Hi Marta, our cuvette chamber sells well, but labs keep asking us for the box that drives it. Please design a benchtop electroporator: an exponential decay pulse generator with a touchscreen, for bacteria and for mammalian cells. Think 1,000 a year. Published protocols fix the settings: up to 2,500 V from 10, 25 or 50 µF with 100 to 1,000 ohm in parallel, and up to 350 V from 50 to 1,200 µF. 50 µF should reach 2,500 V within 6 s. The screen should be at least 9 inches and readable sitting or standing.

One person moves it between benches, so 12 kg at most, and no more than 420 wide, 380 deep and 300 mm high without leads. Handholds must take four times its weight, and the insides knocks of 5 g. Rooms are 10 to 40 °C, it's wiped with 70% ethanol, and the dust filter must come out without tools. Work to IEC 61010-1: no 12 mm finger reaches anything live, and stored charge is below 60 V within 10 s of losing power. With the chamber's lid open, nothing may reach the sample even if the software hangs. It has to accept the chamber's two shrouded 4 mm plugs (19 mm pins; a 40 N push mustn't shift anything), the lid switch's two-pole GX12 plug, a foot switch on a 5.5 x 2.1 barrel plug, and a C13 cord at 100 to 240 V.

Aim for a build cost of about €1,300, with tooling spread over three years. We assemble, wire and test in house. Outside we can get moulding in plastic and rubber, castings, machining, sheet metal, stamping, extrusions, die cutting, thermoforming, plating, printing and loaded circuit boards, plus the usual catalogue suppliers.

The designer's answer:

## What the protocols ask of the energy store

Two needs pull apart: 2,500 V from at most 50 µF, and 350 V from up to 1,200 µF. The largest charge asked for is ½ × 50 µF × 2,500² = 156 J. In 6 s that is 26 W into the capacitors. A bought 24 V, 100 W supply has 92 W left after the screen (6 W) and fan (2 W), so charger losses have room.

I use two banks. Film capacitors of 10, 25 and 50 µF, rated 3,600 V, serve the high range. Six electrolytic values on a board serve the low range: 25 × (1+2+4+8+16+32) = 1,575 µF at 400 V. A thyristor fires the pulse. An exponential pulse runs until the bank is empty, so the switch never has to break current.

| Choice | Taken | Weighed | Why it loses |
|---|---|---|---|
| Energy store | Film plus electrolytic | One film bank | The 50 µF block weighs 768 g; 1,200 µF would be 24 × 0.768 = 18 kg |
| Boards | Two stacks and one single | All flat on one deck | 1,270 cm² of parts; at the 420 x 380 limit the deck has about 1,280 cm², with no room for gaps or leads |
| Case | Plastic shell over a steel deck | Steel box in the same 1.5 sheet | 7.4 kg of box replaces less than 5 kg of plastic, deck and rear plate: over 12.5 kg in all |
| Handholds | Pockets in the sides | Gripping under the base | The feet lift it only 10 mm |
| Lid safety | Switch in the relays' supply | Controller reads the switch | A hung program could still fire |

## A steel deck under a lift-off shell

The works stand on a 344 mm wide chassis, screwed into a plastic base. The pulse board stands 35 mm above the resistor board, and the control board 70 mm above the bank board. The charger board lies behind them, beside thyristor and film capacitors.

The rear plate carries mains inlet, fuse, switch, supply, fan and the two small sockets, so it is wired as one unit with the deck. Four looped leads go to the shell, which can lie on its face before the base while they are connected.

The front leans 17 degrees, for a user who sits or stands. Lying flat on a roof 272 mm up, the screen would be seen at a shallow angle from a chair.

## Keeping 3 kV away from fingers and splashes

Air enters through the rear filter and leaves by slanted slots in the base. Each slot is 3.2 mm along the wall at 40 degrees, so 3.2 × sin 40 = 2.1 mm across. Behind the slots stand the chassis's sides, bent up to 90 mm above the bench, while the slots end at 57. They are earthed: a probe meets them first, and splashes run down them to two drains.

A polycarbonate sheet insulates the deck below the three lower boards.

The lid switch feeds the relays that connect the capacitors and the red socket. With the lid open or its plug out, they fall back, cut off the socket and lay both banks on a dump resistor. A power loss does the same. Relays and dump resistor aren't in the model yet: all five boards are drawn bare.

## Two sockets for shrouded plugs

Each brass contact has a 4 mm bore inside an insulating nose. The metal starts 8 mm behind the nose's mouth, so a 19 mm pin has 11 mm in brass. At 40 mm pitch the two brass bodies are 40 − 7.65 = 32 mm apart.

The nose's wall is (6.2 − 5.1) / 2 = 0.55 mm over 14 mm of length, too thin to mould, so it is turned. Two keys stop the insulator turning, and its nut draws an insulating cup against the shell from behind.

The contact is pressed in from behind over 4.5 mm. A plug pushes it back out the way it came, so the knurl alone holds it.

## A screen without screws in front

Screws in front would hold dirt when the face is wiped. The bezel's six bosses pass through the window and are screwed from behind, through a steel carrier. They stand only at the short sides, so three hooks at top and three at bottom hold the long sides down. A 1.5 mm foam seal is squeezed to about 1 mm under the flange, and a 3 mm gasket to 2 mm on the glass.

## Lifting by the sides

At 10.2 kg, four times the weight is 400 N, or 200 N a handle. The pocket bears on the edge of its opening, and a sprung steel clamp holds the flange to the wall. The load then passes through the shell into six M4 screws at the rear plate and three at the front of the base.

## Making a thousand a year

Three years' output is only 3,000 sets to carry the tooling. I spend it on mouldings, where one shot gives bosses, openings and finish. The steel is laser cut and bent without press tools, and flat soft pieces need only a steel-rule die.

| Pieces | Material | Process | What it asks |
|---|---|---|---|
| Shell, base, bezel, handles, filter cover | PC-ABS V0 | Injection moulding | 3 mm walls in shell and base, draft, slides for side openings |
| Socket panel, guard, rings | PC V0 | Injection moulding | Draft, no undercuts |
| Socket insulators | PA6-GF30 V0 | Injection moulding | M12 x 1 thread formed between two slides |
| Noses; contacts | PVC; brass C360, nickel plated | Turning | Shoulders, lead-in chamfers |
| Chassis, rear plate, carrier, clamps, strap, tray | Galvanised DX51D, 1.5 | Laser and bend | One bend radius of 1.5, holes clear of bends |
| Bus bar | Copper, tinned | Laser, tumbling | Round ends |
| Feet | EPDM | Compression moulding | Recess for the screw |
| Barrier, notice panel, filter frame | Polycarbonate, 0.5 and 1 | Die cutting | Rounded corners |
| Gasket, seal, pad, filter | Foam | Die cutting | Flat outlines |
| Five boards | FR4, 2 | Etched and loaded | Clear rings round screws |

Screen, supply, fan, capacitors, thyristor and switchgear are bought.

## Order of assembly

1. Screw the feet to the base, press nuts and standoffs into the chassis, and screw it in.
2. Lay the barrier, then fit lower boards, thyristor, spacers and upper boards.
3. Set the capacitors in their tray, strap them down and fit the bus bar.
4. Build up the rear plate and screw it to the chassis.
5. Fit seal, bezel, gasket, screen and carrier to the shell, then handles and sockets.
6. Wire up, lower the shell, screw it from the rear and below, and push in the filter.

## Check against the brief

| Target | Verdict |
|---|---|
| 420 x 380 x 300 mm | Met: 378 x 338 x 272, over handles and fuse cap |
| 12 kg | Met: 10.2 kg |
| Screen of 9 inches | Met: picture 222.7 x 125.3, 10.1 inches |
| Readable sitting or standing | To be tested |
| 2,500 V from 100 ohm up | To be tested; estimated 3,000 V from 200 ohm up and 2,600 V at 50 ohm |
| 10, 25 and 50 µF; 350 V from 50 to 1,200 µF | Film values met by rating; the low bank, planned for 25 to 1,575 µF at 400 V, is to be tested |
| 100 to 1,000 ohm | To be tested; the resistor board is planned for 50 to 1,600 ohm |
| Charged in 6 s | To be tested |
| Below 60 V in 10 s | To be tested; estimated 4.4 s for the banks, but 9 s for the charger's own small capacitor, which needs a faster bleed to leave room for tolerances |
| No 12 mm finger on live parts | Met but for the inlet: vents 2.1 mm, grille 4 mm, socket bore 4.3 mm, fuse holder with its cap out 8.2 mm; the inlet's mouth is wider, and with the cord out its pins are dead only once the supply's input capacitors have drained, a time still to be measured |
| IEC 61010-1 as a whole | To be tested |
| Lid open, software hung | To be tested on the relays |
| Four times the weight; 5 g knocks | To be tested |
| Plugs and cord; 100 to 240 V | Met: matching sockets, C14 inlet, wide-range supply |
| 40 N on a plug | To be tested on the knurled press fit |
| Filter without tools | Met: slides out by its tongue, whose end is lifted over the shell's edge in the last 2 mm |
| 10 to 40 °C; ethanol | To be tested, above all on plastic under screw load |
| €1,300 | Not costed: parts, labour and a 3,000th of the tooling must be summed before release; served by untooled steelwork, simple dies, bought switchgear, one handle for both sides and one M4 x 10 screw for boards, strap, plate and shell |

Trade-offs I accept: the series resistor that limits an arc also costs voltage at low resistance. The mains switch breaks only the live core, so the cord's plug is the isolator. Relays, choke and transformers still need named types before the boards are final.

design.py (build123d, millimetres) builds the pieces and their assembly, and ends with product, the parts list, where each made piece names the folder of its shop programs. Its other words: bodies: what moves as one, the first standing still; joins: how the copies of a body hold; joints: a tree, each at 0 in the pose drawn; after: joints that move first; holds_by: the pair that keeps a setting, or hand, or load; stops: copies that meet at the end of a range; followers: pushed along until they touch; springs: their two ends; cables: drawn only; order: each copy with the way it comes from, and how far; show: about six seconds of the product at work; comes_out: pulls right out; pushed: stays until it is moved on; yearly: how many are made in a year; spec: the ratings, loads, sizes and flows of such a product; turn: leaves its place by turning. Part 1 of 2:

FILE: design.py
"""Benchtop exponential decay electroporator: a pulse generator with a touchscreen and two high-voltage sockets."""
import math
from functools import cache

from build123d import *

# Shell
W, D, H, WALL = 375, 330, 272, 3
DRAFT = 0.6  # of the upright walls
SHUT_OFF = 3  # lean of the edges where the mould's halves shut on each other
COVE = 1  # radius at the root of a wall
SKIRT_Z, LEDGE_Z, CREASE_Y, CREASE_Z, LEAN = 20, 71, 14, 91, 17
TOWER_X, SHOULDER_Z, STEP_Z = 101, 237, 150
EDGE_R, CORNER_R, ROOT_R, REAR_R = 15, 13, 1.5, 4
JOG_X, JOG_Z = -87, 36  # the skirt steps up at 45 degrees toward the left
NOTCH_Y0, NOTCH_Y1, NOTCH_Z, SLANT = 42, 162, 57, 40
NOTICE_X, NOTICE_Z, NOTICE_W, NOTICE_H, NOTICE_R, NOTICE_BACK, FILM = 143.3, 193.5, 80, 86, 13, 15.5, 0.5
HATCH_W, HATCH_Z = 300, 204  # opening for the rear plate
RIB_XS, RIB_YS, RIB, POST_Y = (-120, 0, 120), (180, 265), 1.8, 12.5  # ribs and screw posts
# Base and feet
BASE_INSET, BASE_R, BASE_Z, RIM_Z = 4.5, 9, 10, 62  # the rim lies inside the shell
VENT_Y, VENT_FRONT, VENT_PITCH, VENT_W, VENTS = 53, 47, 6.7, 3.2, 17
LEAD_IN, DRAINS = 1.5, [(x, 100) for x in (-150, 150)]  # the rim's chamfer guides the shell; a drain lies under each row of vents
FOOT_D, FOOT_SEAT = 24, 4.5
FEET = [(x, y) for x in (-170, 170) for y in (18, D - 18)]
# Screen
SCREEN_X, SCREEN_Z, ACTIVE_W, ACTIVE_H = -43, 179, 222.7, 125.3
BEZEL_W, BEZEL_H, BEZEL_R, BEZEL_T = 254, 158, 13, 2
LCD_W, LCD_H, LCD_T, GASKET_T, GASKET_GAP = 235, 143, 9, 3, 2
LCD_PLUG, BEZEL_BOSSES = (0, -52), [(x, y) for x in (-120.5, 120.5) for y in (-55, 0, 55)]
WINDOW_W, WINDOW_H, EARS_W, EARS_H, SEAL_T, SEAL_GAP = LCD_W + 3.8, LCD_H + 4, 247, 122, 1.5, 1  # the shell's window, and the seal round it
OPENING_H = WINDOW_H + 0.6  # of the window, at the back of the wall
HOOKS, HOOK_PITCH, HOOK_W, HOOK_L, HOOK_CATCH, HOOK_ROOM = 3, 60, 12, 5, 0.8, 0.1  # along the bezel's top and bottom
BEZEL_GATE = (120, 27.5)  # a post that takes the gate; its vestige stands in a hole of the carrier
CARRIER_W, CARRIER_BACK = 256, GASKET_GAP + LCD_T
BEZEL_BACK = CARRIER_BACK - 0.2  # the screws spring the carrier down onto the bosses; it is drawn unsprung
# Output sockets
SOCKET_X, SOCKET_Z, SOCKET_PITCH = 137.5, 120, 40
PANEL_W, PANEL_H, PANEL_LIP, PANEL_DISH = 72, 32, 1.5, 2
RING_D, WELL_D, WELL_DEPTH, WELL_WALL = 24.5, 21.5, 19, 2
SOCKET_HEAD, SOCKET_THREAD, SLEEVE_BORE, NOSE_D, NOSE_BORE = 15, 12, 8.4, 6.2, 4.3
SOCKET_L, THREAD_L, KEY_L, KEY_W, NOSE_L, COLLAR_D, COLLAR_L = 33, 14, 14.4, 2.5, 23.5, 7.5, 1.5
CONTACT_D, CONTACT_L, CONTACT_STUD, PLUG_D, PLUG_DEPTH, RECESS = 7.65, 28, 13, 4, 20, 8  # shrouded 4 mm socket
NOSE_Z, SPIGOT_D, SPIGOT_L = 1 - NOSE_L, 5, NOSE_L - RECESS  # the contact's thin end lies inside the nose
CONTACT_Z, WEB_Z, WEB_T, SEAT_L = NOSE_Z + SPIGOT_L - CONTACT_L, NOSE_Z + COLLAR_L, 2, 5  # its body holds the nose's collar against a web in the insulator
GUARD_WALL, GUARD_Z = 3, -WELL_DEPTH - WELL_WALL - 0.4  # 0.4 off the wells, so that its rim always bears
PANEL_GATE = (10, 0)  # under a well; its vestige stands in a pocket of the guard
# Pocket handles
HANDLE_Y, HANDLE_Z, HANDLE_W, HANDLE_H, HANDLE_T = 213, 186, 94, 41, 3
POCKET_W, POCKET_H, POCKET_DEPTH, POCKET_WALL = 72, 26, 24, 2
HANDLE_SCREWS, HANDLE_BOSS, CLAMP_L, CLAMP_W = 85.5, 9.5, 116, 70
CLAMP_BACK = HANDLE_BOSS + 0.5  # the screws spring the clamp down onto the bosses; it is drawn unsprung
# Steel pieces
SHEET, BEND_R, STANDOFF_L = 1.5, 1.5, 12
CHASSIS_W, CHASSIS_Y0, CHASSIS_Y1, CHASSIS_Z, LIP_W, LIP_H = 344, 24, 316, 25, 290, 25
DECK_Z, BAFFLE_Z = CHASSIS_Z + SHEET, 90  # the chassis's earthed sides stand between the vents and all that is live
CHASSIS_SCREWS, CHASSIS_EARTH, EARTH_STUD_L = [(x, y) for x in RIB_XS for y in (31, 306)], (45, 305), 16
BAFFLE_TIES = [(y, BAFFLE_Z - 8) for y in (205, 245, 285)]
# Rear plate, as seen from behind, from the middle of the skirt's edge
REAR_W, REAR_Y0, REAR_Y1, EDGE_BREAK = 330, CHASSIS_Z - SKIRT_Z, 196, 0.5
LIP_SCREWS, SHELL_SCREWS = [(x, 17) for x in (-100, 0, 100)], [(x, y) for x in (-158, 158) for y in (25, 100, 175)]
EARTH, INLET, FUSE, SWITCH, INTERLOCK, JACK, SUPPLY, FAN = (149, 40), (114, 42), (68, 42), (35, 42), (-80, 42), (-120, 42), (95, 125), (0, 135)
INLET_SCREWS = [(INLET[0] + x, INLET[1]) for x in (-20, 20)]
SUPPLY_HOLES, FAN_PITCH = [(x, 13.5) for x in (-16.5, 16.5)], 71.5
FILTER_L, FILTER_W, FILTER_T, FILTER_OUT, TONGUE_L, TONGUE_W, COVER_W, COVER_H, FRAME_T = 102, 62, 4, 11, 20, 20, 84, 7.2, 1
# Inside of the mains switch, from the rocker's pivot: a sprung plunger slides over a contact blade, which tips on a ridge
ROCK, BLADE_TILT, ROCKER_STOP, PIVOT_D = 12, 10, -2.2, 2
STEM_D, STEM_L, STEM_BORE, SPRING_SEAT, PLUNGER_L, PLUNGER_R = 4.6, 7, 3, 2.4, 4.5, 1
RIDGE_Z, RIDGE_R, BLADE_L, BLADE_W, BLADE_T, LUG_H, SWITCH_FLOOR, SWITCH_CONTACT = -9.2, 0.4, 12.4, 4, 0.5, 4, -11, 5.5
PLUNGER_REACH = (-RIDGE_Z * math.cos(math.radians(BLADE_TILT)) - RIDGE_R - BLADE_T - PLUNGER_R) / math.cos(math.radians(ROCK + BLADE_TILT))
SPRING_WIRE, SPRING_D, SPRING_L = 0.4, 2.8, SPRING_SEAT + PLUNGER_REACH - PLUNGER_L
# Pulse parts
CAP_X, CAP_Y, CAP_Z, CAP_L, CAP_H, CAP_STUDS, STUD_L, CAP_WIDTHS = 28, 241, DECK_Z + SHEET, 95, 105, 38, 10, (20, 36, 64)  # 10, 25 and 50 uF
CAP_XS = [CAP_X + sum(CAP_WIDTHS[:k]) + w / 2 for k, w in enumerate(CAP_WIDTHS)]
STACK_W, STACK_X, STUD_Z = sum(CAP_WIDTHS), CAP_X + sum(CAP_WIDTHS) / 2, CAP_Z + CAP_H + 6
STRAP_W, STRAP_FOOT, PAD_T, PAD_GAP, BAR_W, TRAY_H = 36, 18, 8, 5.5, 14, 25
STRAP_HOLES = [(x * (STACK_W / 2 + 13), y) for x in (-1, 1) for y in (-9, 9)]
THYRISTOR, THYRISTOR_HOLES = (-13, 245), [(0, -40), (0, 40)]
# Boards, from a corner: size, screws and the places of their wires. Pulse board over resistor board, control board over bank board
BOARD_T, HOLE_INSET, SHORT_SPACER, LONG_SPACER, SPACER_STUD = 2, 7, 35, 70, 8
PULSE_SIZE, BANK_SIZE, CHARGER_SIZE, CONTROL_SIZE = (250, 150), (82, 156), (134, 96), (138, 82)
corners = lambda size: [(x, y) for x in (HOLE_INSET, size[0] - HOLE_INSET) for y in (HOLE_INSET, size[1] - HOLE_INSET)]
placed = lambda place, points: [tuple((place * Pos(p)).position)[:2] for p in points]
CONTROL_ON_BANK = Pos(*BANK_SIZE, BOARD_T + LONG_SPACER) * Rot(0, 0, 90) * Pos(-CONTROL_SIZE[0], 0)
PULSE_HOLES, CHARGER_HOLES, CONTROL_HOLES = corners(PULSE_SIZE) + [(150, HOLE_INSET), (58, 120)], corners(CHARGER_SIZE), corners(CONTROL_SIZE)
BANK_HOLES = placed(CONTROL_ON_BANK, CONTROL_HOLES)
RESISTOR_PADS = dict(ribbon=(100, 8), cathode=(13, 49), out=(42, 58), back=(236, 118))
PULSE_PADS = dict(ribbon=(40, 8), onward=(100, 8), out=(58, 46), bus=(85, 46), plus=(44, 84), minus=(20, 140), bank=(118, 84), c10=(158, 84), c25=(198, 84), c50=(238, 84),
                  bank_return=(15, 108), resistor_return=(28, 108), earth=(42, 114), film_return=(118, 142))
BANK_PADS = dict(ribbon=(7, 58), plus=(75, 107), minus=(22, 132), charger_return=(32, 132))
CHARGER_PADS = dict(power=(21, 89), signal=(6, 30), charge=(123, 54), back=(71, 29), gate=(104, 24))
CONTROL_PADS = dict(power=(131, 56), fan=(84, 7), pedal=(98, 7), lid=(114, 7), pulse=(36, 8), bank=(40, 75), charger=(131, 30), screen=(7, 41))

# The planes that pieces stand on
TAPER, RUN = math.tan(math.radians(DRAFT)), math.tan(math.radians(LEAN))
face_y = lambda z: CREASE_Y + (z - CREASE_Z) * RUN
half_w = lambda z: W / 2 - (z - SKIRT_Z) * TAPER
on_face = lambda x, z, back=0: Plane((x, face_y(z) + back * math.hypot(1, RUN), z), (1, 0, 0), (0, -1, RUN))
SCREEN, NOTICE = on_face(SCREEN_X, SCREEN_Z), on_face(NOTICE_X, NOTICE_Z, NOTICE_BACK)
SOCKETS = Plane((SOCKET_X, face_y(SOCKET_Z), SOCKET_Z), (1, 0, 0), (0, -1, 0))
SIDES = [Plane((s * half_w(HANDLE_Z), HANDLE_Y, HANDLE_Z), (0, s, 0), (s, 0, TAPER)) for s in (-1, 1)]
REAR = Plane((0, D - WALL, SKIRT_Z), (-1, 0, 0), (0, 1, TAPER))
RESISTORS, BANK, CHARGER = (Pos(x, y, CHASSIS_Z + STANDOFF_L) for x, y in ((-82, 36), (-168, 36), (-168, 195)))
PULSE, CONTROL, FLIP = RESISTORS * Pos(0, 0, BOARD_T + SHORT_SPACER), BANK * CONTROL_ON_BANK, Rot(0, 180, 0)
STANDOFFS = placed(RESISTORS, PULSE_HOLES) + placed(BANK, BANK_HOLES) + placed(CHARGER, CHARGER_HOLES)
STRAP_SCREWS, THYRISTOR_SCREWS = placed(Pos(STACK_X, CAP_Y), STRAP_HOLES), placed(Pos(THYRISTOR), THYRISTOR_HOLES)
FAN_HOLES = [(x * FAN_PITCH / 2, y * FAN_PITCH / 2) for x in (-1, 1) for y in (-1, 1)]
SUPPLY_SCREWS, FAN_SCREWS = placed(Pos(SUPPLY), SUPPLY_HOLES), placed(Pos(FAN), FAN_HOLES)
WELLS = [(x * SOCKET_PITCH / 2, 0) for x in (-1, 1)]
UP, DOWN = (Align.CENTER, Align.CENTER, Align.MIN), (Align.CENTER, Align.CENTER, Align.MAX)


# Moulded pieces
def core_pin(d, depth):
    """A drafted hole of mean diameter d, from its mouth at z = 0 upward."""
    with BuildPart() as p:
        Cone(d / 2 + depth / 2 * TAPER, d / 2 - depth / 2 * TAPER, depth, align=UP)
    return p.part


def front_outline(right_z, root_r, inset):
    """The case from the front: the tall block, and the lower part at its right."""
    tower = lambda z: TOWER_X - (z - SHOULDER_Z) * TAPER
    with BuildSketch() as s:
        Polygon((-half_w(0), 0), (half_w(0), 0), (half_w(right_z), right_z), (tower(right_z), right_z), (tower(H), H), (-half_w(H), H), align=None)
        offset(amount=-inset, kind=Kind.INTERSECTION)
        root, *edges = s.vertices().filter_by_position(Axis.Y, LEDGE_Z, 2 * H).sort_by_distance((TOWER_X, right_z))
        fillet(edges, EDGE_R - inset)
        fillet(s.vertices().sort_by_distance(root)[0], root_r + inset)
    return s.sketch


@cache
def case(inset=0):
    """The shell as a solid block; with an inset, the room inside it."""
    with BuildPart() as p:
        extrude(Plane.XZ * front_outline(SHOULDER_Z, ROOT_R, inset), -2 * D)
        split(bisect_by=NOTICE.offset(-inset), keep=Keep.BOTTOM)
        extrude(Plane.XZ.offset(WALL) * front_outline(STEP_Z, EDGE_R, inset), -D / 2)
        with BuildSketch(Plane.YZ):
            rear_y = lambda z: D - (z - SKIRT_Z) * TAPER
            Polygon((-SKIRT_Z * TAPER, 0), (rear_y(0), 0), (rear_y(2 * H), 2 * H), (face_y(2 * H), 2 * H), (CREASE_Y, CREASE_Z), ((LEDGE_Z - SKIRT_Z) * TAPER, LEDGE_Z), align=None)
            offset(amount=-inset, kind=Kind.INTERSECTION)
        extrude(amount=W, both=True, mode=Mode.INTERSECT)
        fillet([e for e in p.edges() if e.center().Y < 2 * WALL and SKIRT_Z < e.center().Z < RIM_Z], CORNER_R - inset)
        fillet([e for e in p.edges() if e.center().Y > D - EDGE_R and e.center().Z > SKIRT_Z], REAR_R - inset)
        leaning = p.faces().filter_by(lambda f: f.center().Z > LEDGE_Z and f.normal_at().Y < -0.5).sort_by(Axis.X)
        if inset:  # the corners behind face, ledge and notice panel are rounded with half the wall
            fillet(leaning.edges(), inset / 2)
        else:  # the root of the step before the notice panel
            fillet(leaning[-1].edges().filter_by(lambda e: e.is_interior), COVE)
    return p.part


@cache
def under_skirt():
    """All that lies below the shell's stepped lower edge, with the side notches and the rear opening."""
    rise = NOTCH_Z - SKIRT_Z
    with BuildPart() as p:
        with Locations((0, D / 2, SKIRT_Z)):
            Box(2 * W, 2 * D, H, align=DOWN)
        with BuildSketch(Plane.XZ.offset(-NOTCH_Y0 - WALL)):
            Polygon((-W, SKIRT_Z), (JOG_X, SKIRT_Z), (JOG_X - JOG_Z + SKIRT_Z, JOG_Z), (-W, JOG_Z), align=None)
        extrude(amount=D / 2)
        with BuildSketch(Plane.YZ):
            Polygon((NOTCH_Y0, SKIRT_Z), (NOTCH_Y1, SKIRT_Z), (NOTCH_Y1 - rise / math.tan(math.radians(SLANT)), NOTCH_Z), (NOTCH_Y0 + rise * math.tan(math.radians(SHUT_OFF)), NOTCH_Z), align=None)
        extrude(amount=W, both=True)
        with BuildSketch(Plane.XZ.offset(EDGE_R - D)) as hatch:
            with Locations((0, SKIRT_Z)):
                Trapezoid(HATCH_W, HATCH_Z - SKIRT_Z, 90 - SHUT_OFF, align=(Align.CENTER, Align.MIN))
            fillet(hatch.vertices().group_by(Axis.Y)[-1], 6)
        extrude(amount=-D / 2)
    return p.part


def notice_outline(margin=0):
    with BuildSketch() as s:
        Rectangle(NOTICE_W + 2 * margin, NOTICE_H + 2 * margin)
        ends = s.vertices().sort_by(Axis((0, 0, 0), (1, 1, 0)))
        fillet([ends[0], ends[-1]], NOTICE_R + margin)
        fillet([v for v in s.vertices() if v.X * v.Y < -NOTICE_W * NOTICE_H / 5], 1 + margin)
    return s.sketch


def sloped_slot(less, top, bottom):
    """The socket panel's outline, less a margin, between two depths under the leaning face."""
    with BuildPart() as p:
        with BuildSketch():
            SlotOverall(PANEL_W - 2 * less, PANEL_H - 2 * less)
        extrude(amount=D, both=True)
        split(bisect_by=under_face(top), keep=Keep.BOTTOM)
        split(bisect_by=under_face(bottom), keep=Keep.TOP)
    return p.part


def under_face(depth):
    return Plane.XY.rotated((-LEAN, 0, 0)).offset(-depth)


def seal_outline():
    with BuildSketch() as s:
        RectangleRounded(BEZEL_W - 1, BEZEL_H - 2, BEZEL_R - 0.5)
    return s.sketch


@cache
def front_openings():
    """The screen's window and its seal's recess, the socket panel's stepped seat and the notice panel's recess, all straight from the front."""
    with BuildSketch(SCREEN.offset(-WALL - 0.5)) as window:
        RectangleRounded(WINDOW_W, OPENING_H, 1)
        RectangleRounded(EARS_W + 0.2, EARS_H, 2)
    with BuildPart() as p:
        for way in (SCREEN.z_dir, (0, -1, 0)):  # their upper edges are square to the face, and leave no feather edge
            extrude(window.sketch, H / 2, dir=way)
            extrude(SCREEN.offset(-SEAL_GAP) * seal_outline(), H / 2, dir=way)
        add(SOCKETS * sloped_slot(-0.2, -H / 2, PANEL_LIP))
        add(SOCKETS * sloped_slot(PANEL_LIP - 0.2, 0, 2 * WALL))
        extrude(NOTICE.offset(-FILM) * notice_outline(0.5), H / 2, dir=(0, -1, 0))
    return p.part


def handle_opening(side):
    """Its mouth is chamfered under the handle's flange, for the radius there."""
    out = Vector(side.origin.X, 0, 0)
    with BuildPart() as p:
        with BuildSketch(side.offset(-COVE)) as seat:
            RectangleRounded(POCKET_W + 2 * POCKET_WALL + 0.5, POCKET_H + 2 * POCKET_WALL + 0.5, 4)
        extrude(amount=2 * WALL, dir=-out)
        mouth = extrude(side.offset(-COVE) * seat.sketch_local, 2 * COVE, taper=-45)
        extrude(mouth.faces().sort_by(Axis(side.origin, out))[-1], H / 4, dir=out)
        with BuildSketch(side.offset(-2 * WALL)):
            SlotCenterToCenter(HANDLE_SCREWS, 7.8)
        extrude(amount=H / 4, dir=out)
    return p.part


def rear_holes():
    with BuildPart() as p:
        with BuildSketch(REAR.offset(-1)):
            with Locations(*SHELL_SCREWS):
                Circle(5 / 2)
        extrude(amount=H / 4, dir=(0, 1, 0))
    return p.part


def make_shell():
    with BuildPart() as room:
        add(case(WALL))
        with BuildPart(mode=Mode.SUBTRACT):  # bosses under the ledge, with seats for M4 heat-set inserts
            with Locations(*[(x, POST_Y, RIM_Z) for x in RIB_XS]):
                Cone(12 / 2, 13 / 2, 45, align=UP)
                Cylinder(5.6 / 2, 8.5, align=UP, mode=Mode.SUBTRACT)
                add(core_pin(5.1, 45), mode=Mode.SUBTRACT)
    with BuildPart() as p:
        add(case())
        add([room.part, under_skirt(), front_openings(), rear_holes(), *map(handle_opening, SIDES)], mode=Mode.SUBTRACT)
    return p.part


def tub(inset=0):
    """The base as a solid block; with an inset, the room inside it."""
    with BuildPart() as p:
        with BuildSketch(Plane((0, D / 2, BASE_Z + inset))):
            RectangleRounded(W - 2 * (BASE_INSET + inset), D - 2 * (BASE_INSET + inset), BASE_R - inset)
        extrude(amount=RIM_Z - BASE_Z - inset, taper=-DRAFT)
        fillet(p.edges().group_by(Axis.Z)[0], 1)
    return p.part


def vents():
    """The slanted slots of one side, along the edge of the shell's notch."""
    rise = NOTCH_Z - SKIRT_Z
    run = rise / math.tan(math.radians(SLANT))
    with BuildSketch() as s:
        with Locations(*[(VENT_Y + k * VENT_PITCH, SKIRT_Z) for k in range(VENTS)]):
            Polygon((0, 0), (VENT_W, 0), (VENT_W - run, rise), (-run, rise), align=None)
        split(bisect_by=Plane.YZ.offset(VENT_FRONT))
    return s.sketch


def base_gap():
    """Where the base's rear wall is lowered for the rear plate."""
    with BuildPart() as p:
        with BuildSketch(Plane((0, D, CHASSIS_Z - 0.5))):
            Rectangle(REAR_W + 2, 2 * EDGE_R)
        extrude(amount=RIM_Z, taper=-SHUT_OFF)
    return p.part


def post_bores():
    """The hollows of the posts that the shell is screwed to."""
    with BuildPart() as p:
        with Locations(*[(x, POST_Y, BASE_Z) for x in RIB_XS]):
            Cone(10.4 / 2, 9.2 / 2, RIM_Z - BASE_Z - WALL, align=UP)
    return p.part


def make_base():
    floor = BASE_Z + WALL
    with BuildPart() as room:  # ribs, bosses and posts
        add(tub(WALL))
        with BuildSketch(Plane.XY.offset(floor)):
            with Locations(*[(x, D / 2) for x in RIB_XS]):
                Rectangle(RIB, D)
            with Locations(*[(0, y) for y in RIB_YS]):
                Rectangle(W, RIB)
        extrude(amount=CHASSIS_Z - floor, taper=DRAFT, mode=Mode.SUBTRACT)
        with Locations(*[(x, y, floor) for x, y in CHASSIS_SCREWS + FEET]):
            Cone(9 / 2, 8.6 / 2, CHASSIS_Z - floor, align=UP, mode=Mode.SUBTRACT)
        with Locations(*[(x, POST_Y, floor) for x in RIB_XS]):
            Cone(15.2 / 2, 14 / 2, RIM_Z - floor, align=UP, mode=Mode.SUBTRACT)
    with BuildPart() as p:
        add(tub())
        chamfer(p.edges().group_by(Axis.Z)[-1], LEAD_IN)
        add([room.part, base_gap(), post_bores()], mode=Mode.SUBTRACT)
        for side in (-1, 1):
            extrude(Plane.YZ.offset(side * W / 2) * vents(), EDGE_R, dir=(-side, 0, 0), mode=Mode.SUBTRACT)
        with Locations(*[Pos(x, y, CHASSIS_Z) * FLIP for x, y in CHASSIS_SCREWS], *[Pos(x, y, BASE_Z) for x, y in FEET]):
            add(core_pin(3.4, CHASSIS_Z - floor + 1), mode=Mode.SUBTRACT)
        with Locations(*[(x, POST_Y, RIM_Z) for x in RIB_XS]):
            Hole(4.5 / 2, WALL)
        with Locations(*[(x, y, floor) for x, y in DRAINS]):
            Hole(4 / 2, WALL)
    return p.part


def make_foot():
    with BuildPart() as p:
        Cone(FOOT_D / 2 - 0.3, FOOT_D / 2, BASE_Z, align=UP)
        fillet(p.edges().sort_by(Axis.Z)[0], 1)
        Cone(10.6 / 2, 10 / 2, BASE_Z - FOOT_SEAT, align=UP, mode=Mode.SUBTRACT)
        Hole(4.5 / 2)
    return p.part


def bezel_hook():
    """Catches behind the shell's wall, and holds a long side of the bezel down on its foam; the display keeps it from springing back."""
    root, edge, catch = LCD_H / 2 + 1, OPENING_H / 2, -WALL - HOOK_ROOM
    with BuildPart() as p:
        with BuildSketch(Plane.YZ):
            Polygon((root, catch - HOOK_L), (edge + HOOK_CATCH, catch - 0.5), (edge + HOOK_CATCH, catch), (edge - 0.2, catch), (edge - 0.2, -WALL / 2), (root, -WALL / 2), align=None)
        extrude(amount=HOOK_W / 2, both=True)
    return p.part


def make_bezel():
    with BuildPart() as p:
        with BuildSketch():
            RectangleRounded(BEZEL_W, BEZEL_H, BEZEL_R)
        extrude(amount=BEZEL_T)
        fillet(p.edges().group_by(Axis.Z)[-1], 1)
        with BuildSketch():  # a frame round the display, with six bosses
            RectangleRounded(LCD_W + 3.2, LCD_H + 3.2, 1.3)
        extrude(amount=-BEZEL_BACK, taper=DRAFT)
        with Locations(*BEZEL_BOSSES):
            Cone(5.6 / 2, 5.8 / 2, BEZEL_BACK, align=DOWN)
        with Locations(BEZEL_GATE):
            Cone(2.6 / 2, 2.8 / 2, BEZEL_BACK, align=DOWN)
        with PolarLocations(0, 2), GridLocations(HOOK_PITCH, 0, HOOKS, 1):
            add(bezel_hook())
        with BuildSketch():
            Rectangle(LCD_W + 0.6, LCD_H + 0.6)
        extrude(amount=-BEZEL_BACK, taper=-DRAFT, mode=Mode.SUBTRACT)
        with Locations(*[(x, y, -BEZEL_BACK) for x, y in BEZEL_BOSSES]):
            add(core_pin(2.4, BEZEL_BACK), mode=Mode.SUBTRACT)
        Box(ACTIVE_W + 1.5, ACTIVE_H + 1.5, 2 * BEZEL_T, mode=Mode.SUBTRACT)
        chamfer(p.faces().sort_by(Axis.Z)[-1].inner_wires()[0].edges(), 1.4)
    return p.part


def pocket():
    with BuildPart() as p:
        with BuildSketch(Plane.XY.offset(HANDLE_T)):
            RectangleRounded(POCKET_W, POCKET_H, 2)
        extrude(amount=-HANDLE_T - POCKET_DEPTH, taper=1)
        fillet(p.edges().group_by(Axis.Z)[0], 1)
    return p.part


def make_handle():
    with BuildPart() as p:
        with BuildSketch():
            RectangleRounded(HANDLE_W, HANDLE_H, 3)
        extrude(amount=HANDLE_T)
        fillet(p.edges().group_by(Axis.Z)[-1], 1.5)
        with BuildSketch():
            RectangleRounded(POCKET_W + 2 * POCKET_WALL, POCKET_H + 2 * POCKET_WALL, 4)
        extrude(amount=-POCKET_DEPTH - POCKET_WALL, taper=1)
        fillet(p.edges().group_by(Axis.Z)[0], 3)
        fillet(p.faces().filter_by(Plane.XY).sort_by(Axis.Z)[1].inner_wires()[0].edges(), COVE)
        with Locations((0, 0, -HANDLE_BOSS)), GridLocations(HANDLE_SCREWS, 0, 2, 1):  # bosses for the clamp
            Cone(6.8 / 2, 7.2 / 2, HANDLE_BOSS, align=UP)
            add(core_pin(2.4, HANDLE_BOSS), mode=Mode.SUBTRACT)
        add(pocket(), mode=Mode.SUBTRACT)
    return p.part


def make_socket_panel():
    with BuildPart() as p:
        with Locations(*WELLS):
            Cone(WELL_D / 2 + WELL_WALL - 0.3, WELL_D / 2 + WELL_WALL, WELL_DEPTH + WELL_WALL, align=DOWN)
            Cylinder(WELL_D / 2 + WELL_WALL, WALL, align=UP)
        split(bisect_by=under_face(WALL), keep=Keep.BOTTOM)
        add([sloped_slot(0, 0, PANEL_LIP), sloped_slot(PANEL_LIP, PANEL_LIP, PANEL_DISH + 2.5)])
        add(sloped_slot(3, -1, PANEL_DISH), mode=Mode.SUBTRACT)
        with Locations(*WELLS):
            add(ring_blank(RING_D + 0.2), mode=Mode.SUBTRACT)
            with Locations((0, 0, -WELL_DEPTH)):
                Cone(WELL_D / 2 - 0.3, WELL_D / 2, WELL_DEPTH + WALL, align=UP, mode=Mode.SUBTRACT)
                Box(KEY_L + 0.3, KEY_W + 0.3, 3 * WELL_WALL, mode=Mode.SUBTRACT)  # notches for the socket's keys
            Hole(SOCKET_THREAD / 2 + 0.15)
    return p.part


def ring_blank(d):
    with BuildPart() as p:
        Cylinder(d / 2, d)
        split(bisect_by=under_face(PANEL_DISH - 1), keep=Keep.BOTTOM)
        split(bisect_by=under_face(PANEL_DISH + 1), keep=Keep.TOP)
    return p.part


def make_ring():
    with BuildPart() as p:
        add(ring_blank(RING_D))
        Hole(WELL_D / 2)
    return p.part


def guard_block(inset=0):
    with BuildPart() as p:
        with BuildSketch(Plane.XY.offset(GUARD_Z - GUARD_WALL + inset)):
            SlotOverall(PANEL_W + 4 - 2 * inset, PANEL_H + 4 - 2 * inset)
        extrude(amount=2 * WELL_DEPTH, taper=-1)
        fillet(p.edges().group_by(Axis.Z)[0], GUARD_WALL + 1 - inset)
    return p.part


def make_socket_guard():
    """An insulating cup behind the wells: the sockets' nuts draw it against the shell."""
    with BuildPart() as p:
        add(guard_block())
        add(guard_block(GUARD_WALL), mode=Mode.SUBTRACT)
        with Locations((*PANEL_GATE, GUARD_Z)):
            Cone(4 / 2, 5 / 2, 0.6, align=DOWN, mode=Mode.SUBTRACT)
        split(bisect_by=under_face(WALL), keep=Keep.BOTTOM)
        with Locations(*WELLS):
            Hole(SOCKET_THREAD / 2 + 0.15)
    return p.part


def make_insulator():
    """Body of a shrouded 4 mm socket, M12 x 1, with two keys under its head; the plug's sleeve goes between its bore and the nose."""
    with BuildPart() as p:
        Cylinder(SOCKET_HEAD / 2, 2, align=UP)
        fillet(p.edges().sort_by(Axis.Z)[-1], 0.8)
        Cylinder(SOCKET_THREAD / 2, THREAD_L, align=DOWN)
        Cylinder(SOCKET_THREAD / 2 - 0.6, SOCKET_L, align=DOWN)
        Box(KEY_L, KEY_W, WELL_WALL - 0.2, align=DOWN)
        with Locations((0, 0, WEB_Z + WEB_T)):
            Cone(SLEEVE_BORE / 2 - 0.15, SLEEVE_BORE / 2 + 0.15, 2 - WEB_Z - WEB_T, align=UP, mode=Mode.SUBTRACT)
        chamfer(p.faces().sort_by(Axis.Z)[-1].inner_wires()[0].edges(), 1)
        with Locations((0, 0, WEB_Z)):
            Cylinder(CONTACT_D / 2 - 0.025, SOCKET_L, align=DOWN, mode=Mode.SUBTRACT)
        with Locations((0, 0, -SOCKET_L)):
            add(core_pin(CONTACT_D + 0.15, SOCKET_L + NOSE_Z - SEAT_L), mode=Mode.SUBTRACT)
        Hole(NOSE_D / 2 + 0.1)
    return p.part


def make_contact():
    """A rigid socket for a sprung 4 mm plug, knurled and pressed into the insulator from behind; an M4 stud takes its wire."""
    with BuildPart() as p:
        Cylinder(CONTACT_D / 2, CONTACT_L - SPIGOT_L, align=UP)
        Cylinder(4 / 2, CONTACT_STUD, align=DOWN)
        chamfer([p.edges().sort_by(Axis.Z)[k] for k in (0, -1)], 0.5)
        Cylinder(SPIGOT_D / 2, CONTACT_L, align=UP)
        with Locations((0, 0, CONTACT_L)):
            CounterSinkHole(PLUG_D / 2, PLUG_D / 2 + 0.2, PLUG_DEPTH, 90)
        with Locations((0, 0, CONTACT_L - PLUG_DEPTH)):
            Cone(0, PLUG_D / 2, 1.2, align=DOWN, mode=Mode.SUBTRACT)
    return p.part


def make_nose():
    """The insulating tube over the contact: it stands 8 before the metal, which leaves 11 of a plug's pin in the bore."""
    with BuildPart() as p:
        Cylinder(NOSE_D / 2, NOSE_L, align=UP)
        chamfer(p.edges().sort_by(Axis.Z)[-1], 0.4)
        Cylinder(COLLAR_D / 2, COLLAR_L, align=UP)
        Cylinder(SPIGOT_D / 2 + 0.05, SPIGOT_L + 0.2, align=UP, mode=Mode.SUBTRACT)
        with Locations((0, 0, NOSE_L)):
            CounterSinkHole(NOSE_BORE / 2, NOSE_BORE / 2 + 0.2, NOSE_L, 90)
    return p.part


def grille():
    with BuildSketch() as s:
        with GridLocations(0, 6.5, 1, 9):
            SlotOverall(FILTER_W - 2, 4)
    return s.sketch


def make_filter_cover():
    """Holds the filter over the fan, and is open at one side for it to slide out."""
    with BuildPart() as p:
        with BuildSketch():
            RectangleRounded(COVER_W, FILTER_W + 4, 1)
        extrude(amount=COVER_H - 2, taper=-DRAFT)
        with BuildSketch():
            with Locations((-FILTER_OUT, 0)):
                Rectangle(FILTER_L + 0.2, FILTER_W + 0.8)
            with GridLocations(0, FILTER_W + 2 * (3 - 1), 1, 2):  # two nibs press 1 into the foam's edges
                Circle(3, mode=Mode.SUBTRACT)
        extrude(amount=COVER_H - 2, taper=DRAFT, mode=Mode.SUBTRACT)
        with BuildSketch(Plane.XY.offset(COVER_H - 2)):
            RectangleRounded(COVER_W + 3, COVER_W + 3, 6)
        extrude(amount=2)
        fillet(p.edges().filter_by_position(Axis.Z, COVER_H - 2.1, COVER_H - 1.9).filter_by(lambda e: e.is_interior), COVE)
        extrude(grille(), COVER_H, mode=Mode.SUBTRACT)
        with Locations(*FAN_HOLES):
            Cone(8.3 / 2, 8.5 / 2, COVER_H - 2, align=UP)
            add(core_pin(4.6, COVER_H), mode=Mode.SUBTRACT)
    return p.part


# Sheet pieces, each bent one from its middle line, and foam at its free thickness
def folded(line):
    with BuildSketch() as s:
        with BuildLine():
            FilletPolyline(*line, radius=BEND_R + SHEET / 2)
        trace(line_width=SHEET)
    return s.sketch


def channel(width, floor, rim):
    """A U by its outside width, the height of its floor's middle and that of its legs' ends."""
    x = (width - SHEET) / 2
    return [(-x, rim), (-x, floor), (x, floor), (x, rim)]


lip = lambda y: tuple(REAR.from_local_coords((0, y, -1.5 * SHEET)))[1:]
BAFFLE_LINE, TRAY_LINE = channel(CHASSIS_W, DECK_Z - SHEET / 2, BAFFLE_Z), channel(CAP_L + 0.6 + 2 * SHEET, SHEET / 2, TRAY_H)
CHASSIS_LINE = [(CHASSIS_Y0, DECK_Z - SHEET / 2), (lip(REAR_Y0 + SHEET / 2)[0], DECK_Z - SHEET / 2), lip(LIP_H)]
CARRIER_LINE, CLAMP_LINE = (channel(width, -back - SHEET / 2, -WALL) for width, back in ((BEZEL_H, CARRIER_BACK), (CLAMP_L, CLAMP_BACK)))  # their legs stand on the shell's wall
STRAP_X, STRAP_Z = STACK_W / 2 + 1 + SHEET / 2, CAP_H + PAD_GAP + SHEET / 2
STRAP_LINE = [(-STRAP_X - STRAP_FOOT, SHEET / 2), (-STRAP_X, SHEET / 2), (-STRAP_X, STRAP_Z), (STRAP_X, STRAP_Z), (STRAP_X, SHEET / 2), (STRAP_X + STRAP_FOOT, SHEET / 2)]
CARRIER_EARTH, CARRIER_TIES = (-90, 20), [(x, y) for x in (-66, -54) for y in (-20, 20)]


def holes(*groups):
    """Round holes, given as (diameter, places)."""
    with BuildSketch() as s:
        for d, places in groups:
            with Locations(*places):
                Circle(d / 2)
    return s.sketch


def flatted(d, flats):
    """A round with two flats, against turning."""
    with BuildSketch() as s:
        Circle(d / 2)
        Rectangle(flats, d, mode=Mode.INTERSECT)
    return s.sketch


def chassis_holes():
    return holes((4.8, CHASSIS_SCREWS), (7.1, STANDOFFS), (5.4, STRAP_SCREWS), (6.4, THYRISTOR_SCREWS), (4, [CHASSIS_EARTH]))


def make_chassis():
    with BuildPart() as p:
        extrude(Plane.XZ.offset(-CHASSIS_Y1) * folded(BAFFLE_LINE), CHASSIS_Y1 - CHASSIS_Y0, dir=(0, -1, 0))
        fillet(p.edges().filter_by(Axis.X).group_by(Axis.Z)[-1], 3)
        extrude(Plane.YZ * folded(CHASSIS_LINE), LIP_W / 2, both=True)
        extrude(chassis_holes(), RIM_Z, mode=Mode.SUBTRACT)
        extrude(REAR * holes((5.4, LIP_SCREWS)), -3 * SHEET, mode=Mode.SUBTRACT)
        extrude(Plane.YZ * holes((5, BAFFLE_TIES)), W, both=True, mode=Mode.SUBTRACT)
    return p.part


def make_rear_plate():
    with BuildPart() as p:
        with BuildSketch():
            with Locations((0, REAR_Y0)):
                RectangleRounded(REAR_W, REAR_Y1 - REAR_Y0, 3, align=(Align.CENTER, Align.MIN))
            add(holes((5.4, SHELL_SCREWS), (4.8, LIP_SCREWS + FAN_SCREWS), (4.2, INLET_SCREWS), (3.6, SUPPLY_SCREWS), (4, [EARTH]), (8.2, [JACK])), mode=Mode.SUBTRACT)
            with Locations(FUSE, INTERLOCK):
                add(flatted(12.3, 11.2), mode=Mode.SUBTRACT)
            with Locations(FAN):
                add(grille(), mode=Mode.SUBTRACT)
            with Locations(INLET):  # cut-out for a C14 inlet
                RectangleRounded(27.5, 20, 2, mode=Mode.SUBTRACT)
            with Locations(SWITCH):
                Rectangle(19.2, 13, mode=Mode.SUBTRACT)
        extrude(amount=-SHEET)
        with BuildSketch(Plane.YZ):  # the lower edge, the only one that the shell leaves open to the hand, is broken
            with Locations((REAR_Y0, 0)):
                RegularPolygon(EDGE_BREAK, 4)
        extrude(amount=REAR_W, both=True, mode=Mode.SUBTRACT)
    return p.part


def carrier_holes():
    with BuildSketch() as s:
        add(holes((3.5, BEZEL_BOSSES), (5, CARRIER_TIES + [BEZEL_GATE]), (4, [CARRIER_EARTH])))
        with Locations(LCD_PLUG):
            RectangleRounded(70, 26, 3)
    return s.sketch


def make_carrier():
    with BuildPart() as p:
        extrude(Plane.YZ * folded(CARRIER_LINE), CARRIER_W / 2, both=True)
        extrude(carrier_holes(), -2 * CARRIER_BACK, mode=Mode.SUBTRACT)
    return p.part


def clamp_holes():
    with BuildSketch() as s:
        RectangleRounded(POCKET_H + 2 * POCKET_WALL + 0.8, POCKET_W + 2 * POCKET_WALL + 0.8, 4)
        with GridLocations(0, HANDLE_SCREWS, 1, 2):
            Circle(3.5 / 2)
    return s.sketch


def make_handle_clamp():
    with BuildPart() as p:
        extrude(Plane.YZ * folded(CLAMP_LINE), CLAMP_W / 2, both=True)
        extrude(clamp_holes(), -2 * POCKET_DEPTH, mode=Mode.SUBTRACT)
    return p.part


def make_strap():
    with BuildPart() as p:
        extrude(Plane.XZ * folded(STRAP_LINE), STRAP_W / 2, both=True)
        extrude(holes((4.8, STRAP_HOLES)), SHEET, mode=Mode.SUBTRACT)
    return p.part


def tray_ears():
    with BuildSketch() as s:
        RectangleRounded(2 * (STRAP_X + STRAP_FOOT), STRAP_W, 3)
        add(holes((4.8, STRAP_HOLES)), mode=Mode.SUBTRACT)
    return s.sketch


def make_tray():
    """Stops the film capacitors fore and aft; its ears lie under the strap's feet."""
    with BuildPart() as p:
        extrude(Plane.YZ * folded(TRAY_LINE), STACK_W / 2, both=True)
        extrude(tray_ears(), SHEET)
    return p.part


def make_bus_bar():
    with BuildPart() as p:
        with BuildSketch():
            with Locations(((CAP_XS[0] + CAP_XS[-1]) / 2 - STACK_X, 0)):
                SlotCenterToCenter(CAP_XS[-1] - CAP_XS[0], BAR_W)
            add(holes((5.5, [(x - STACK_X, 0) for x in CAP_XS])), mode=Mode.SUBTRACT)
        extrude(amount=SHEET)
    return p.part


def make_barrier():
    """Insulates the chassis under the three lower boards."""
    with BuildPart() as p:
        with BuildSketch() as s:
            x0, x1, y0 = BANK.position.X - 1, RESISTORS.position.X + PULSE_SIZE[0] + 1, BANK.position.Y
            x2, y1, y2 = CHARGER.position.X + CHARGER_SIZE[0] + 2, y0 + PULSE_SIZE[1] + 4, CHARGER.position.Y + CHARGER_SIZE[1] + 4
            Polygon((x0, y0), (x1, y0), (x1, y1), (x2, y1), (x2, y2), (x0, y2), align=None)
            fillet(s.vertices(), 3)
            add(holes((7.6, STANDOFFS)), mode=Mode.SUBTRACT)
        extrude(amount=FILM)
    return p.part


def make_notice_panel():
    with BuildPart() as p:
        extrude(notice_outline(), -FILM)
    return p.part


def make_gasket():
    with BuildPart() as p:
        with BuildSketch():
            RectangleRounded(LCD_W, LCD_H, 1)
            RectangleRounded(ACTIVE_W + 3, ACTIVE_H + 3, 1, mode=Mode.SUBTRACT)
        extrude(amount=-GASKET_T)
    return p.part


def make_bezel_seal():
    """Squeezed by a third between the bezel's flange and the shell."""
    with BuildPart() as p:
        with BuildSketch():
            add(seal_outline())
            with BuildSketch(mode=Mode.SUBTRACT) as window:
                Rectangle(WINDOW_W, WINDOW_H)
                Rectangle(EARS_W, EARS_H)
                fillet(window.vertices(), 2)
        extrude(amount=SEAL_T)
    return p.part


def make_strap_pad():
    with BuildPart() as p:
        with BuildSketch():
            RectangleRounded(STACK_W - 6, STRAP_W - 2, 2)
        extrude(amount=PAD_T)
    return p.part


def filter_outline(width, short=0):
    """With a tongue to pull it by."""
    with BuildSketch() as s:
        with Locations((FILTER_L / 2 - short, 0)):
            Rectangle(FILTER_L - short, TONGUE_W, align=(Align.MAX, Align.CENTER))
            Rectangle(FILTER_L - short - TONGUE_L, width, align=(Align.MAX, Align.CENTER))
        fillet(s.vertices(), 3)
    return s.sketch


def make_filter():
    with BuildPart() as p:
        extrude(filter_outline(FILTER_W), FILTER_T)
    return p.part


def make_filter_frame():
    """Stiffens the foam, so that it can be pushed home; it is smaller, and clears the cover's nibs and radii."""
    with BuildPart() as p:
        with BuildSketch():
            add(filter_outline(FILTER_W - 4, COVE))
            with Locations((TONGUE_L / 2, 0)), GridLocations(38, 0, 2, 1):
                RectangleRounded(34, FILTER_W - 12, 3, mode=Mode.SUBTRACT)
        extrude(amount=FRAME_T)
    return p.part


# Circuit boards, bare
def board(size, screws):
    with BuildPart() as p:
        with BuildSketch():
            Rectangle(*size, align=Align.MIN)
            add(holes((4.3, screws)), mode=Mode.SUBTRACT)
        extrude(amount=BOARD_T)
    return p.part


def make_pulse_board():
    return board(PULSE_SIZE, PULSE_HOLES + [PULSE_PADS["earth"]])


def make_resistor_board():
    return board(PULSE_SIZE, PULSE_HOLES)


def make_bank_board():
    return board(BANK_SIZE, BANK_HOLES)


def make_charger_board():
    return board(CHARGER_SIZE, CHARGER_HOLES)


def make_control_board():
    return board(CONTROL_SIZE, CONTROL_HOLES)


def make_touchscreen():
    with BuildPart() as p:
        Box(LCD_W, LCD_H, LCD_T, align=DOWN)
        with Locations((*LCD_PLUG, -LCD_T)):
            Box(62, 18, 6, align=DOWN)
    return p.part


def make_supply():
    with BuildPart() as p:
        Box(97, 129, 30, align=DOWN)
        with Locations((0, -64.5, -30)):  # the step of its terminal strip
            Box(97, 28, 28, mode=Mode.SUBTRACT)
        with Locations((0, -57.5, -16)):
            with GridLocations(9.5, 0, 7, 1):
                Cylinder(3, 2, align=DOWN)
        with Locations(*SUPPLY_HOLES):
            Hole(3 / 2, 3.5)
    return p.part


def make_inlet():
    """IEC 60320 C14."""
    with BuildPart() as p:
        with BuildSketch():
            SlotOverall(50, 22)
            add(holes((3.4, [(-20, 0), (20, 0)])), mode=Mode.SUBTRACT)
        extrude(amount=3)
        with BuildSketch():
            RectangleRounded(27, 19.5, 2)
        extrude(amount=-17)
        with BuildSketch(Plane.XY.offset(3)) as mouth:
            Rectangle(24.4, 16.4)
            chamfer(mouth.vertices().group_by(Axis.Y)[-1], 4.5)
        extrude(amount=-17, mode=Mode.SUBTRACT)
        for x, y, length in ((-7, -2, 12), (7, -2, 12), (0, 2, 15)):
            with Locations((x, y, -24)):
                Box(2, 4, 10 + length, align=UP)
    return p.part


def turned(*steps, bore=0):
    """A round piece from (diameter, z from, z to)."""
    with BuildPart() as p:
        for d, z0, z1 in steps:
            with Locations((0, 0, z0)):
                Cylinder(d / 2, z1 - z0, align=UP)
        if bore:
            Hole(bore / 2)
    return p.part


def make_fuse_holder():
    """Its bayonet and spring are inside the bought unit."""
    with BuildPart() as p:
        add(turned((15, 0, 3), (9, -27, -12), (3, -32, -27)))
        extrude(flatted(12, 11), -12)
        add(turned((8.2, -7, 3), (5.4, -20, -7)), mode=Mode.SUBTRACT)
        with Locations((0, 5, -16)):
            Box(3, 1.4, 8)
    return p.part


def make_fuse_cap():
    with BuildPart() as p:
        add(turned((12, 3, 11), (8, -6.8, 3)))
        add(turned((5.16, -7, 0)), mode=Mode.SUBTRACT)
        with Locations((0, 0, 11)):
            Box(12, 1.2, 3, mode=Mode.SUBTRACT)
    return p.part


def make_switch():
    """Housing and terminals are drawn as one: the tab at +x leads to the ridge, the other to the contact under the blade's -x end."""
    with BuildPart() as p:
        Box(21, 15, 2, align=UP)
        Box(19, 12.8, 12, align=DOWN)
        with Locations((0, 0, -SHEET)):  # its barbs
            Box(20.2, 6, 2, align=DOWN)
        with Locations((-3.5, 0, -12), (3.5, 0, -12)):
            Box(0.8, 4.8, 6, align=DOWN)
        for length, floor in ((16.8, ROCKER_STOP), (13.6, SWITCH_FLOOR)):  # the ledges stop the rocker
            with Locations((0, 0, floor)):
                Box(length, 10.4, 15, align=UP, mode=Mode.SUBTRACT)
        Cylinder(PIVOT_D / 2 + 0.03, 12.8, rotation=(90, 0, 0), mode=Mode.SUBTRACT)
        with BuildSketch(Plane.XZ):  # the ridge, between the fixed contact and the blade's rest
            x, z, _ = Vector(SWITCH_CONTACT, 0).rotate(Axis.Z, -BLADE_TILT)
            for top in ((0, RIDGE_Z), (-x, RIDGE_Z + z), (x, RIDGE_Z + z)):
                with Locations(top):
                    Circle(RIDGE_R)
                    Rectangle(2 * RIDGE_R, top[1] - SWITCH_FLOOR, align=(Align.CENTER, Align.MAX))
        extrude(amount=BLADE_W / 2, both=True)
        with Locations((0, 0, SWITCH_FLOOR)), GridLocations(0, BLADE_W, 1, 2):  # the ridge's prongs stand in the blade's notches
            Box(2 * RIDGE_R, 1, 3.2, align=UP)
    return p.part


def make_rocker():
    keel = ROCKER_STOP / math.cos(math.radians(ROCK))
    with BuildPart() as p:
        with BuildSketch(Plane.XZ):
            Polygon((0, keel), (7.5, keel + 7.5 * math.tan(math.radians(ROCK))), (6.5, 4.8), (0, 3.6), align=None)
            mirror(about=Plane.YZ)
        extrude(amount=5.1, both=True)
        Cylinder(PIVOT_D / 2, 12.4, rotation=(90, 0, 0))
        Cylinder(STEM_D / 2, STEM_L, align=DOWN)
        add(turned((STEM_BORE, -STEM_L, SPRING_SEAT)), mode=Mode.SUBTRACT)
    return p.part


def make_plunger():
    """About the centre of its round nose."""
    with BuildPart() as p:
        Cylinder(STEM_BORE / 2 - 0.05, PLUNGER_L, align=UP)
        chamfer(p.edges().sort_by(Axis.Z)[0], 0.4)
        Sphere(PLUNGER_R)
    return p.part


def make_blade():
    """About the axis of its ridge. The rocker's stem lies between two lugs, and forces the blade over if its contact sticks."""
    lean = math.radians(ROCK + BLADE_TILT)
    lug = STEM_D / 2 * math.cos(lean) + STEM_L * math.sin(lean) + RIDGE_Z * math.sin(math.radians(BLADE_TILT)) + 0.02
    with BuildPart() as p:
        with BuildSketch(Plane.XY.offset(RIDGE_R)):
            Rectangle(BLADE_L, BLADE_W)
            with GridLocations(0, BLADE_W, 1, 2):
                Rectangle(1.2, 1.2, mode=Mode.SUBTRACT)
        extrude(amount=BLADE_T)
        with Locations((0, 0, LUG_H)), GridLocations(2 * lug + BLADE_T, 0, 2, 1):
            Box(BLADE_T, 1.5, LUG_H - RIDGE_R, align=DOWN)
    return p.part


def make_jack():
    with BuildPart() as p:
        add(turned((10, 0, 2), (8, -8, 0), (6.5, -13, -8)))
        add(turned((5.7, -8, 2)), mode=Mode.SUBTRACT)
        add(turned((2, -8, 0)))
    return p.part


def make_interlock_socket():
    """GX12, two poles, for the lead from the switch in the chamber's lid."""
    with BuildPart() as p:
        add(turned((12, 2, 8), (15, 0, 2)))
        extrude(flatted(12, 11), -9)
        add(turned((9, -1, 8)), mode=Mode.SUBTRACT)
        with Locations((0, 0, -14)), GridLocations(4, 0, 2, 1):
            Cylinder(0.5, 19, align=UP)
    return p.part


def make_fan():
    with BuildPart() as p:
        with BuildSketch():
            RectangleRounded(80, 80, 4)
            add(holes((76, [(0, 0)]), (4.4, FAN_HOLES)), mode=Mode.SUBTRACT)
        extrude(amount=-25)
        with Locations((0, 0, -25)):
            Box(78, 4, 3, align=UP)
            Box(4, 78, 3, align=UP)
            Cylinder(16, 3, align=UP)
            Cylinder(1.5, 15, align=UP)
    return p.part


def make_fan_rotor():
    with BuildPart() as p:
        with Locations((0, 0, -12)):
            with PolarLocations(25, 7):
                Box(22, 20, 1.2, rotation=(40, 0, 0))
            Cylinder(16, 19)
        add(turned((3.1, -22, -9)), mode=Mode.SUBTRACT)
    return p.part


def capacitor(width):
    with BuildPart() as p:
        Box(width, CAP_L, CAP_H, align=UP)
        fillet(p.edges(), 2)
        with GridLocations(0, 2 * CAP_STUDS, 1, 2):
            add(turned((12, CAP_H, STUD_Z - CAP_Z), (4, CAP_H, STUD_Z - CAP_Z + STUD_L)))
    return p.part

def make_thyristor():
    with BuildPart() as p:
        Box(34, 94, 5, align=UP)
        Box(34, 68, 27, align=UP)
        with Locations((0, -20, 27), (0, 3, 27)):
            Cylinder(6, 3, align=UP)
        with Locations((-8, 27, 27), (8, 27, 27)):
            Box(2.8, 0.8, 6, align=UP)
        with Locations(*THYRISTOR_HOLES):
            Hole(6.4 / 2)
    return p.part


def screw(d, length, head_d, head_h):
    with BuildPart() as p:
        add(turned((head_d, 0, head_h), (d, -length, 0)))
        fillet(p.edges().sort_by(Axis.Z)[-1], head_h / 2)
        with Locations((0, 0, head_h)):
            Box(d, d / 5, head_h, mode=Mode.SUBTRACT)
            Box(d / 5, d, head_h, mode=Mode.SUBTRACT)
    return p.part


def nut(d, flats, height):
    with BuildPart() as p:
        with BuildSketch():
            RegularPolygon(flats / 2, 6, major_radius=False)
            Circle(d / 2, mode=Mode.SUBTRACT)
        extrude(amount=height)
    return p.part


def spacer(length):
    with BuildPart() as p:
        add([nut(4, 7, length), turned((4, -SPACER_STUD, length - 10))])
    return p.part


rear = lambda xy, z=0: REAR.location * Pos(*xy, z)
rear_in = lambda xy, z=0: rear(xy, -SHEET - z) * FLIP
screen = lambda xy=(0, 0), z=0: SCREEN.location * Pos(*xy, z)
socket = lambda xy=(0, 0), z=0: SOCKETS.location * Pos(*xy, z - WELL_DEPTH)
CAP_TERMINALS = [(x, CAP_Y - CAP_STUDS, STUD_Z) for x in CAP_XS] + [(x, CAP_Y + CAP_STUDS, STUD_Z + SHEET) for x in CAP_XS]
EARTH_STUDS = [rear(EARTH) * FLIP, screen(CARRIER_EARTH, -CARRIER_BACK) * FLIP, Pos(*CHASSIS_EARTH, CHASSIS_Z)]
BOARD_SCREWS = [place * Pos(*xy, BOARD_T) for place, spots in ((PULSE, PULSE_HOLES), (CHARGER, CHARGER_HOLES), (CONTROL, CONTROL_HOLES)) for xy in spots]
SOCKET_BACK = WELL_DEPTH + GUARD_Z - GUARD_WALL
ROCKER, BLADE = rear(SWITCH) * Rot(0, -ROCK, 0), rear(SWITCH, RIDGE_Z) * Rot(0, BLADE_TILT, 0)
PLUNGER, SPRING_FOOT, SPRING_HEAD = (ROCKER * Pos(0, 0, z) for z in (-PLUNGER_REACH, SPRING_SEAT - SPRING_L, SPRING_SEAT))

if __name__ == "__main__":
    foot, handle, clamp, ring = make_foot(), make_handle(), make_handle_clamp(), make_ring()
    insulator, contact, nose = make_insulator(), make_contact(), make_nose()
    m3x5, m3x8, m5x10 = screw(3, 5, 5.6, 2.4), screw(3, 8, 5.6, 2.4), screw(5, 10, 9.5, 3.7)
    m4x10, m4x40 = (screw(4, length, 8, 3.1) for length in (10, 40))
    st29x10, st42x13, st42x16 = screw(2.9, 9.5, 5.5, 2.4), screw(4.2, 13, 8, 3.5), screw(4.2, 16, 8, 3.5)
    nut4, lock4, nut12 = nut(4, 7, 3.2), nut(4, 7, 5), nut(12, 18, 6)
    washer3, washer, washer5 = turned((7, 0, 0.5), bore=3.2), turned((9, 0, 0.8), bore=4.3), turned((10, 0, 1), bore=5.3)
    clinch3, clinch4, clinch5 = (turned((shank, -0.9, 0), (body, 0, high), bore=d) for d, shank, body, high in ((3, 4.2, 6.3, 1.5), (4, 5.4, 7.9, 2), (5, 6.4, 8.7, 2)))
    toothed, wave = turned((8, 0, 0.5), bore=4.3), turned((24, 0, 0.5), bore=13)  # both are drawn flat
    standoff, stud, short, long = turned((7.1, 0, STANDOFF_L), bore=4), turned((4, 0, EARTH_STUD_L)), spacer(SHORT_SPACER), spacer(LONG_SPACER)
    insert = turned((5.65, -8, 0), bore=4)  # its knurl, 6.3 across, is melted in and isn't drawn
    assembly = Compound(children=[
        Location() * make_base(),  # Base-1
        Location() * make_shell(),  # Shell-1
        *[Pos(xy) * foot for xy in FEET],  # Foot
        screen() * make_bezel(),  # Bezel-1
        screen() * make_gasket(),  # Gasket-1
        screen(z=-GASKET_GAP) * make_touchscreen(),  # Touchscreen-1
        screen() * make_carrier(),  # Screen carrier-1
        screen(z=-SEAL_GAP) * make_bezel_seal(),  # Bezel seal-1
        NOTICE.location * make_notice_panel(),  # Notice panel-1
        *[side.location * handle for side in SIDES],  # Handle
        *[side.location * Rot(0, 0, 90) * clamp for side in SIDES],  # Handle clamp
        SOCKETS.location * make_socket_panel(),  # Socket panel-1
        SOCKETS.location * make_socket_guard(),  # Socket guard-1
        socket(WELLS[0], WELL_DEPTH) * ring,  # Red ring-1
        socket(WELLS[1], WELL_DEPTH) * ring,  # Black ring-1
        socket(WELLS[0]) * insulator,  # Red insulator-1
        socket(WELLS[1]) * insulator,  # Black insulator-1
        *[socket(xy, CONTACT_Z) * contact for xy in WELLS],  # Socket contact
        socket(WELLS[0], NOSE_Z) * nose,  # Red nose-1
        socket(WELLS[1], NOSE_Z) * nose,  # Black nose-1
        Location() * make_chassis(),  # Chassis-1
        Pos(0, 0, DECK_Z) * make_barrier(),  # Barrier-1
        RESISTORS * make_resistor_board(),  # Resistor board-1
        PULSE * make_pulse_board(),  # Pulse board-1
        BANK * make_bank_board(),  # Bank board-1
        CHARGER * make_charger_board(),  # Charger board-1
        CONTROL * make_control_board(),  # Control board-1
        Pos(*THYRISTOR, DECK_Z) * make_thyristor(),  # Thyristor-1
        Pos(STACK_X, CAP_Y, DECK_Z) * make_tray(),  # Capacitor tray-1
        Pos(CAP_XS[0], CAP_Y, CAP_Z) * capacitor(CAP_WIDTHS[0]),  # Small capacitor-1
        Pos(CAP_XS[1], CAP_Y, CAP_Z) * capacitor(CAP_WIDTHS[1]),  # Middle capacitor-1
        Pos(CAP_XS[2], CAP_Y, CAP_Z) * capacitor(CAP_WIDTHS[2]),  # Large capacitor-1
        Pos(STACK_X, CAP_Y, CAP_Z) * make_strap(),  # Capacitor strap-1
        Pos(STACK_X, CAP_Y, CAP_Z + CAP_H + PAD_GAP - PAD_T) * make_strap_pad(),  # Strap pad-1
        Pos(STACK_X, CAP_Y + CAP_STUDS, STUD_Z) * make_bus_bar(),  # Bus bar-1
        REAR.location * make_rear_plate(),  # Rear plate-1
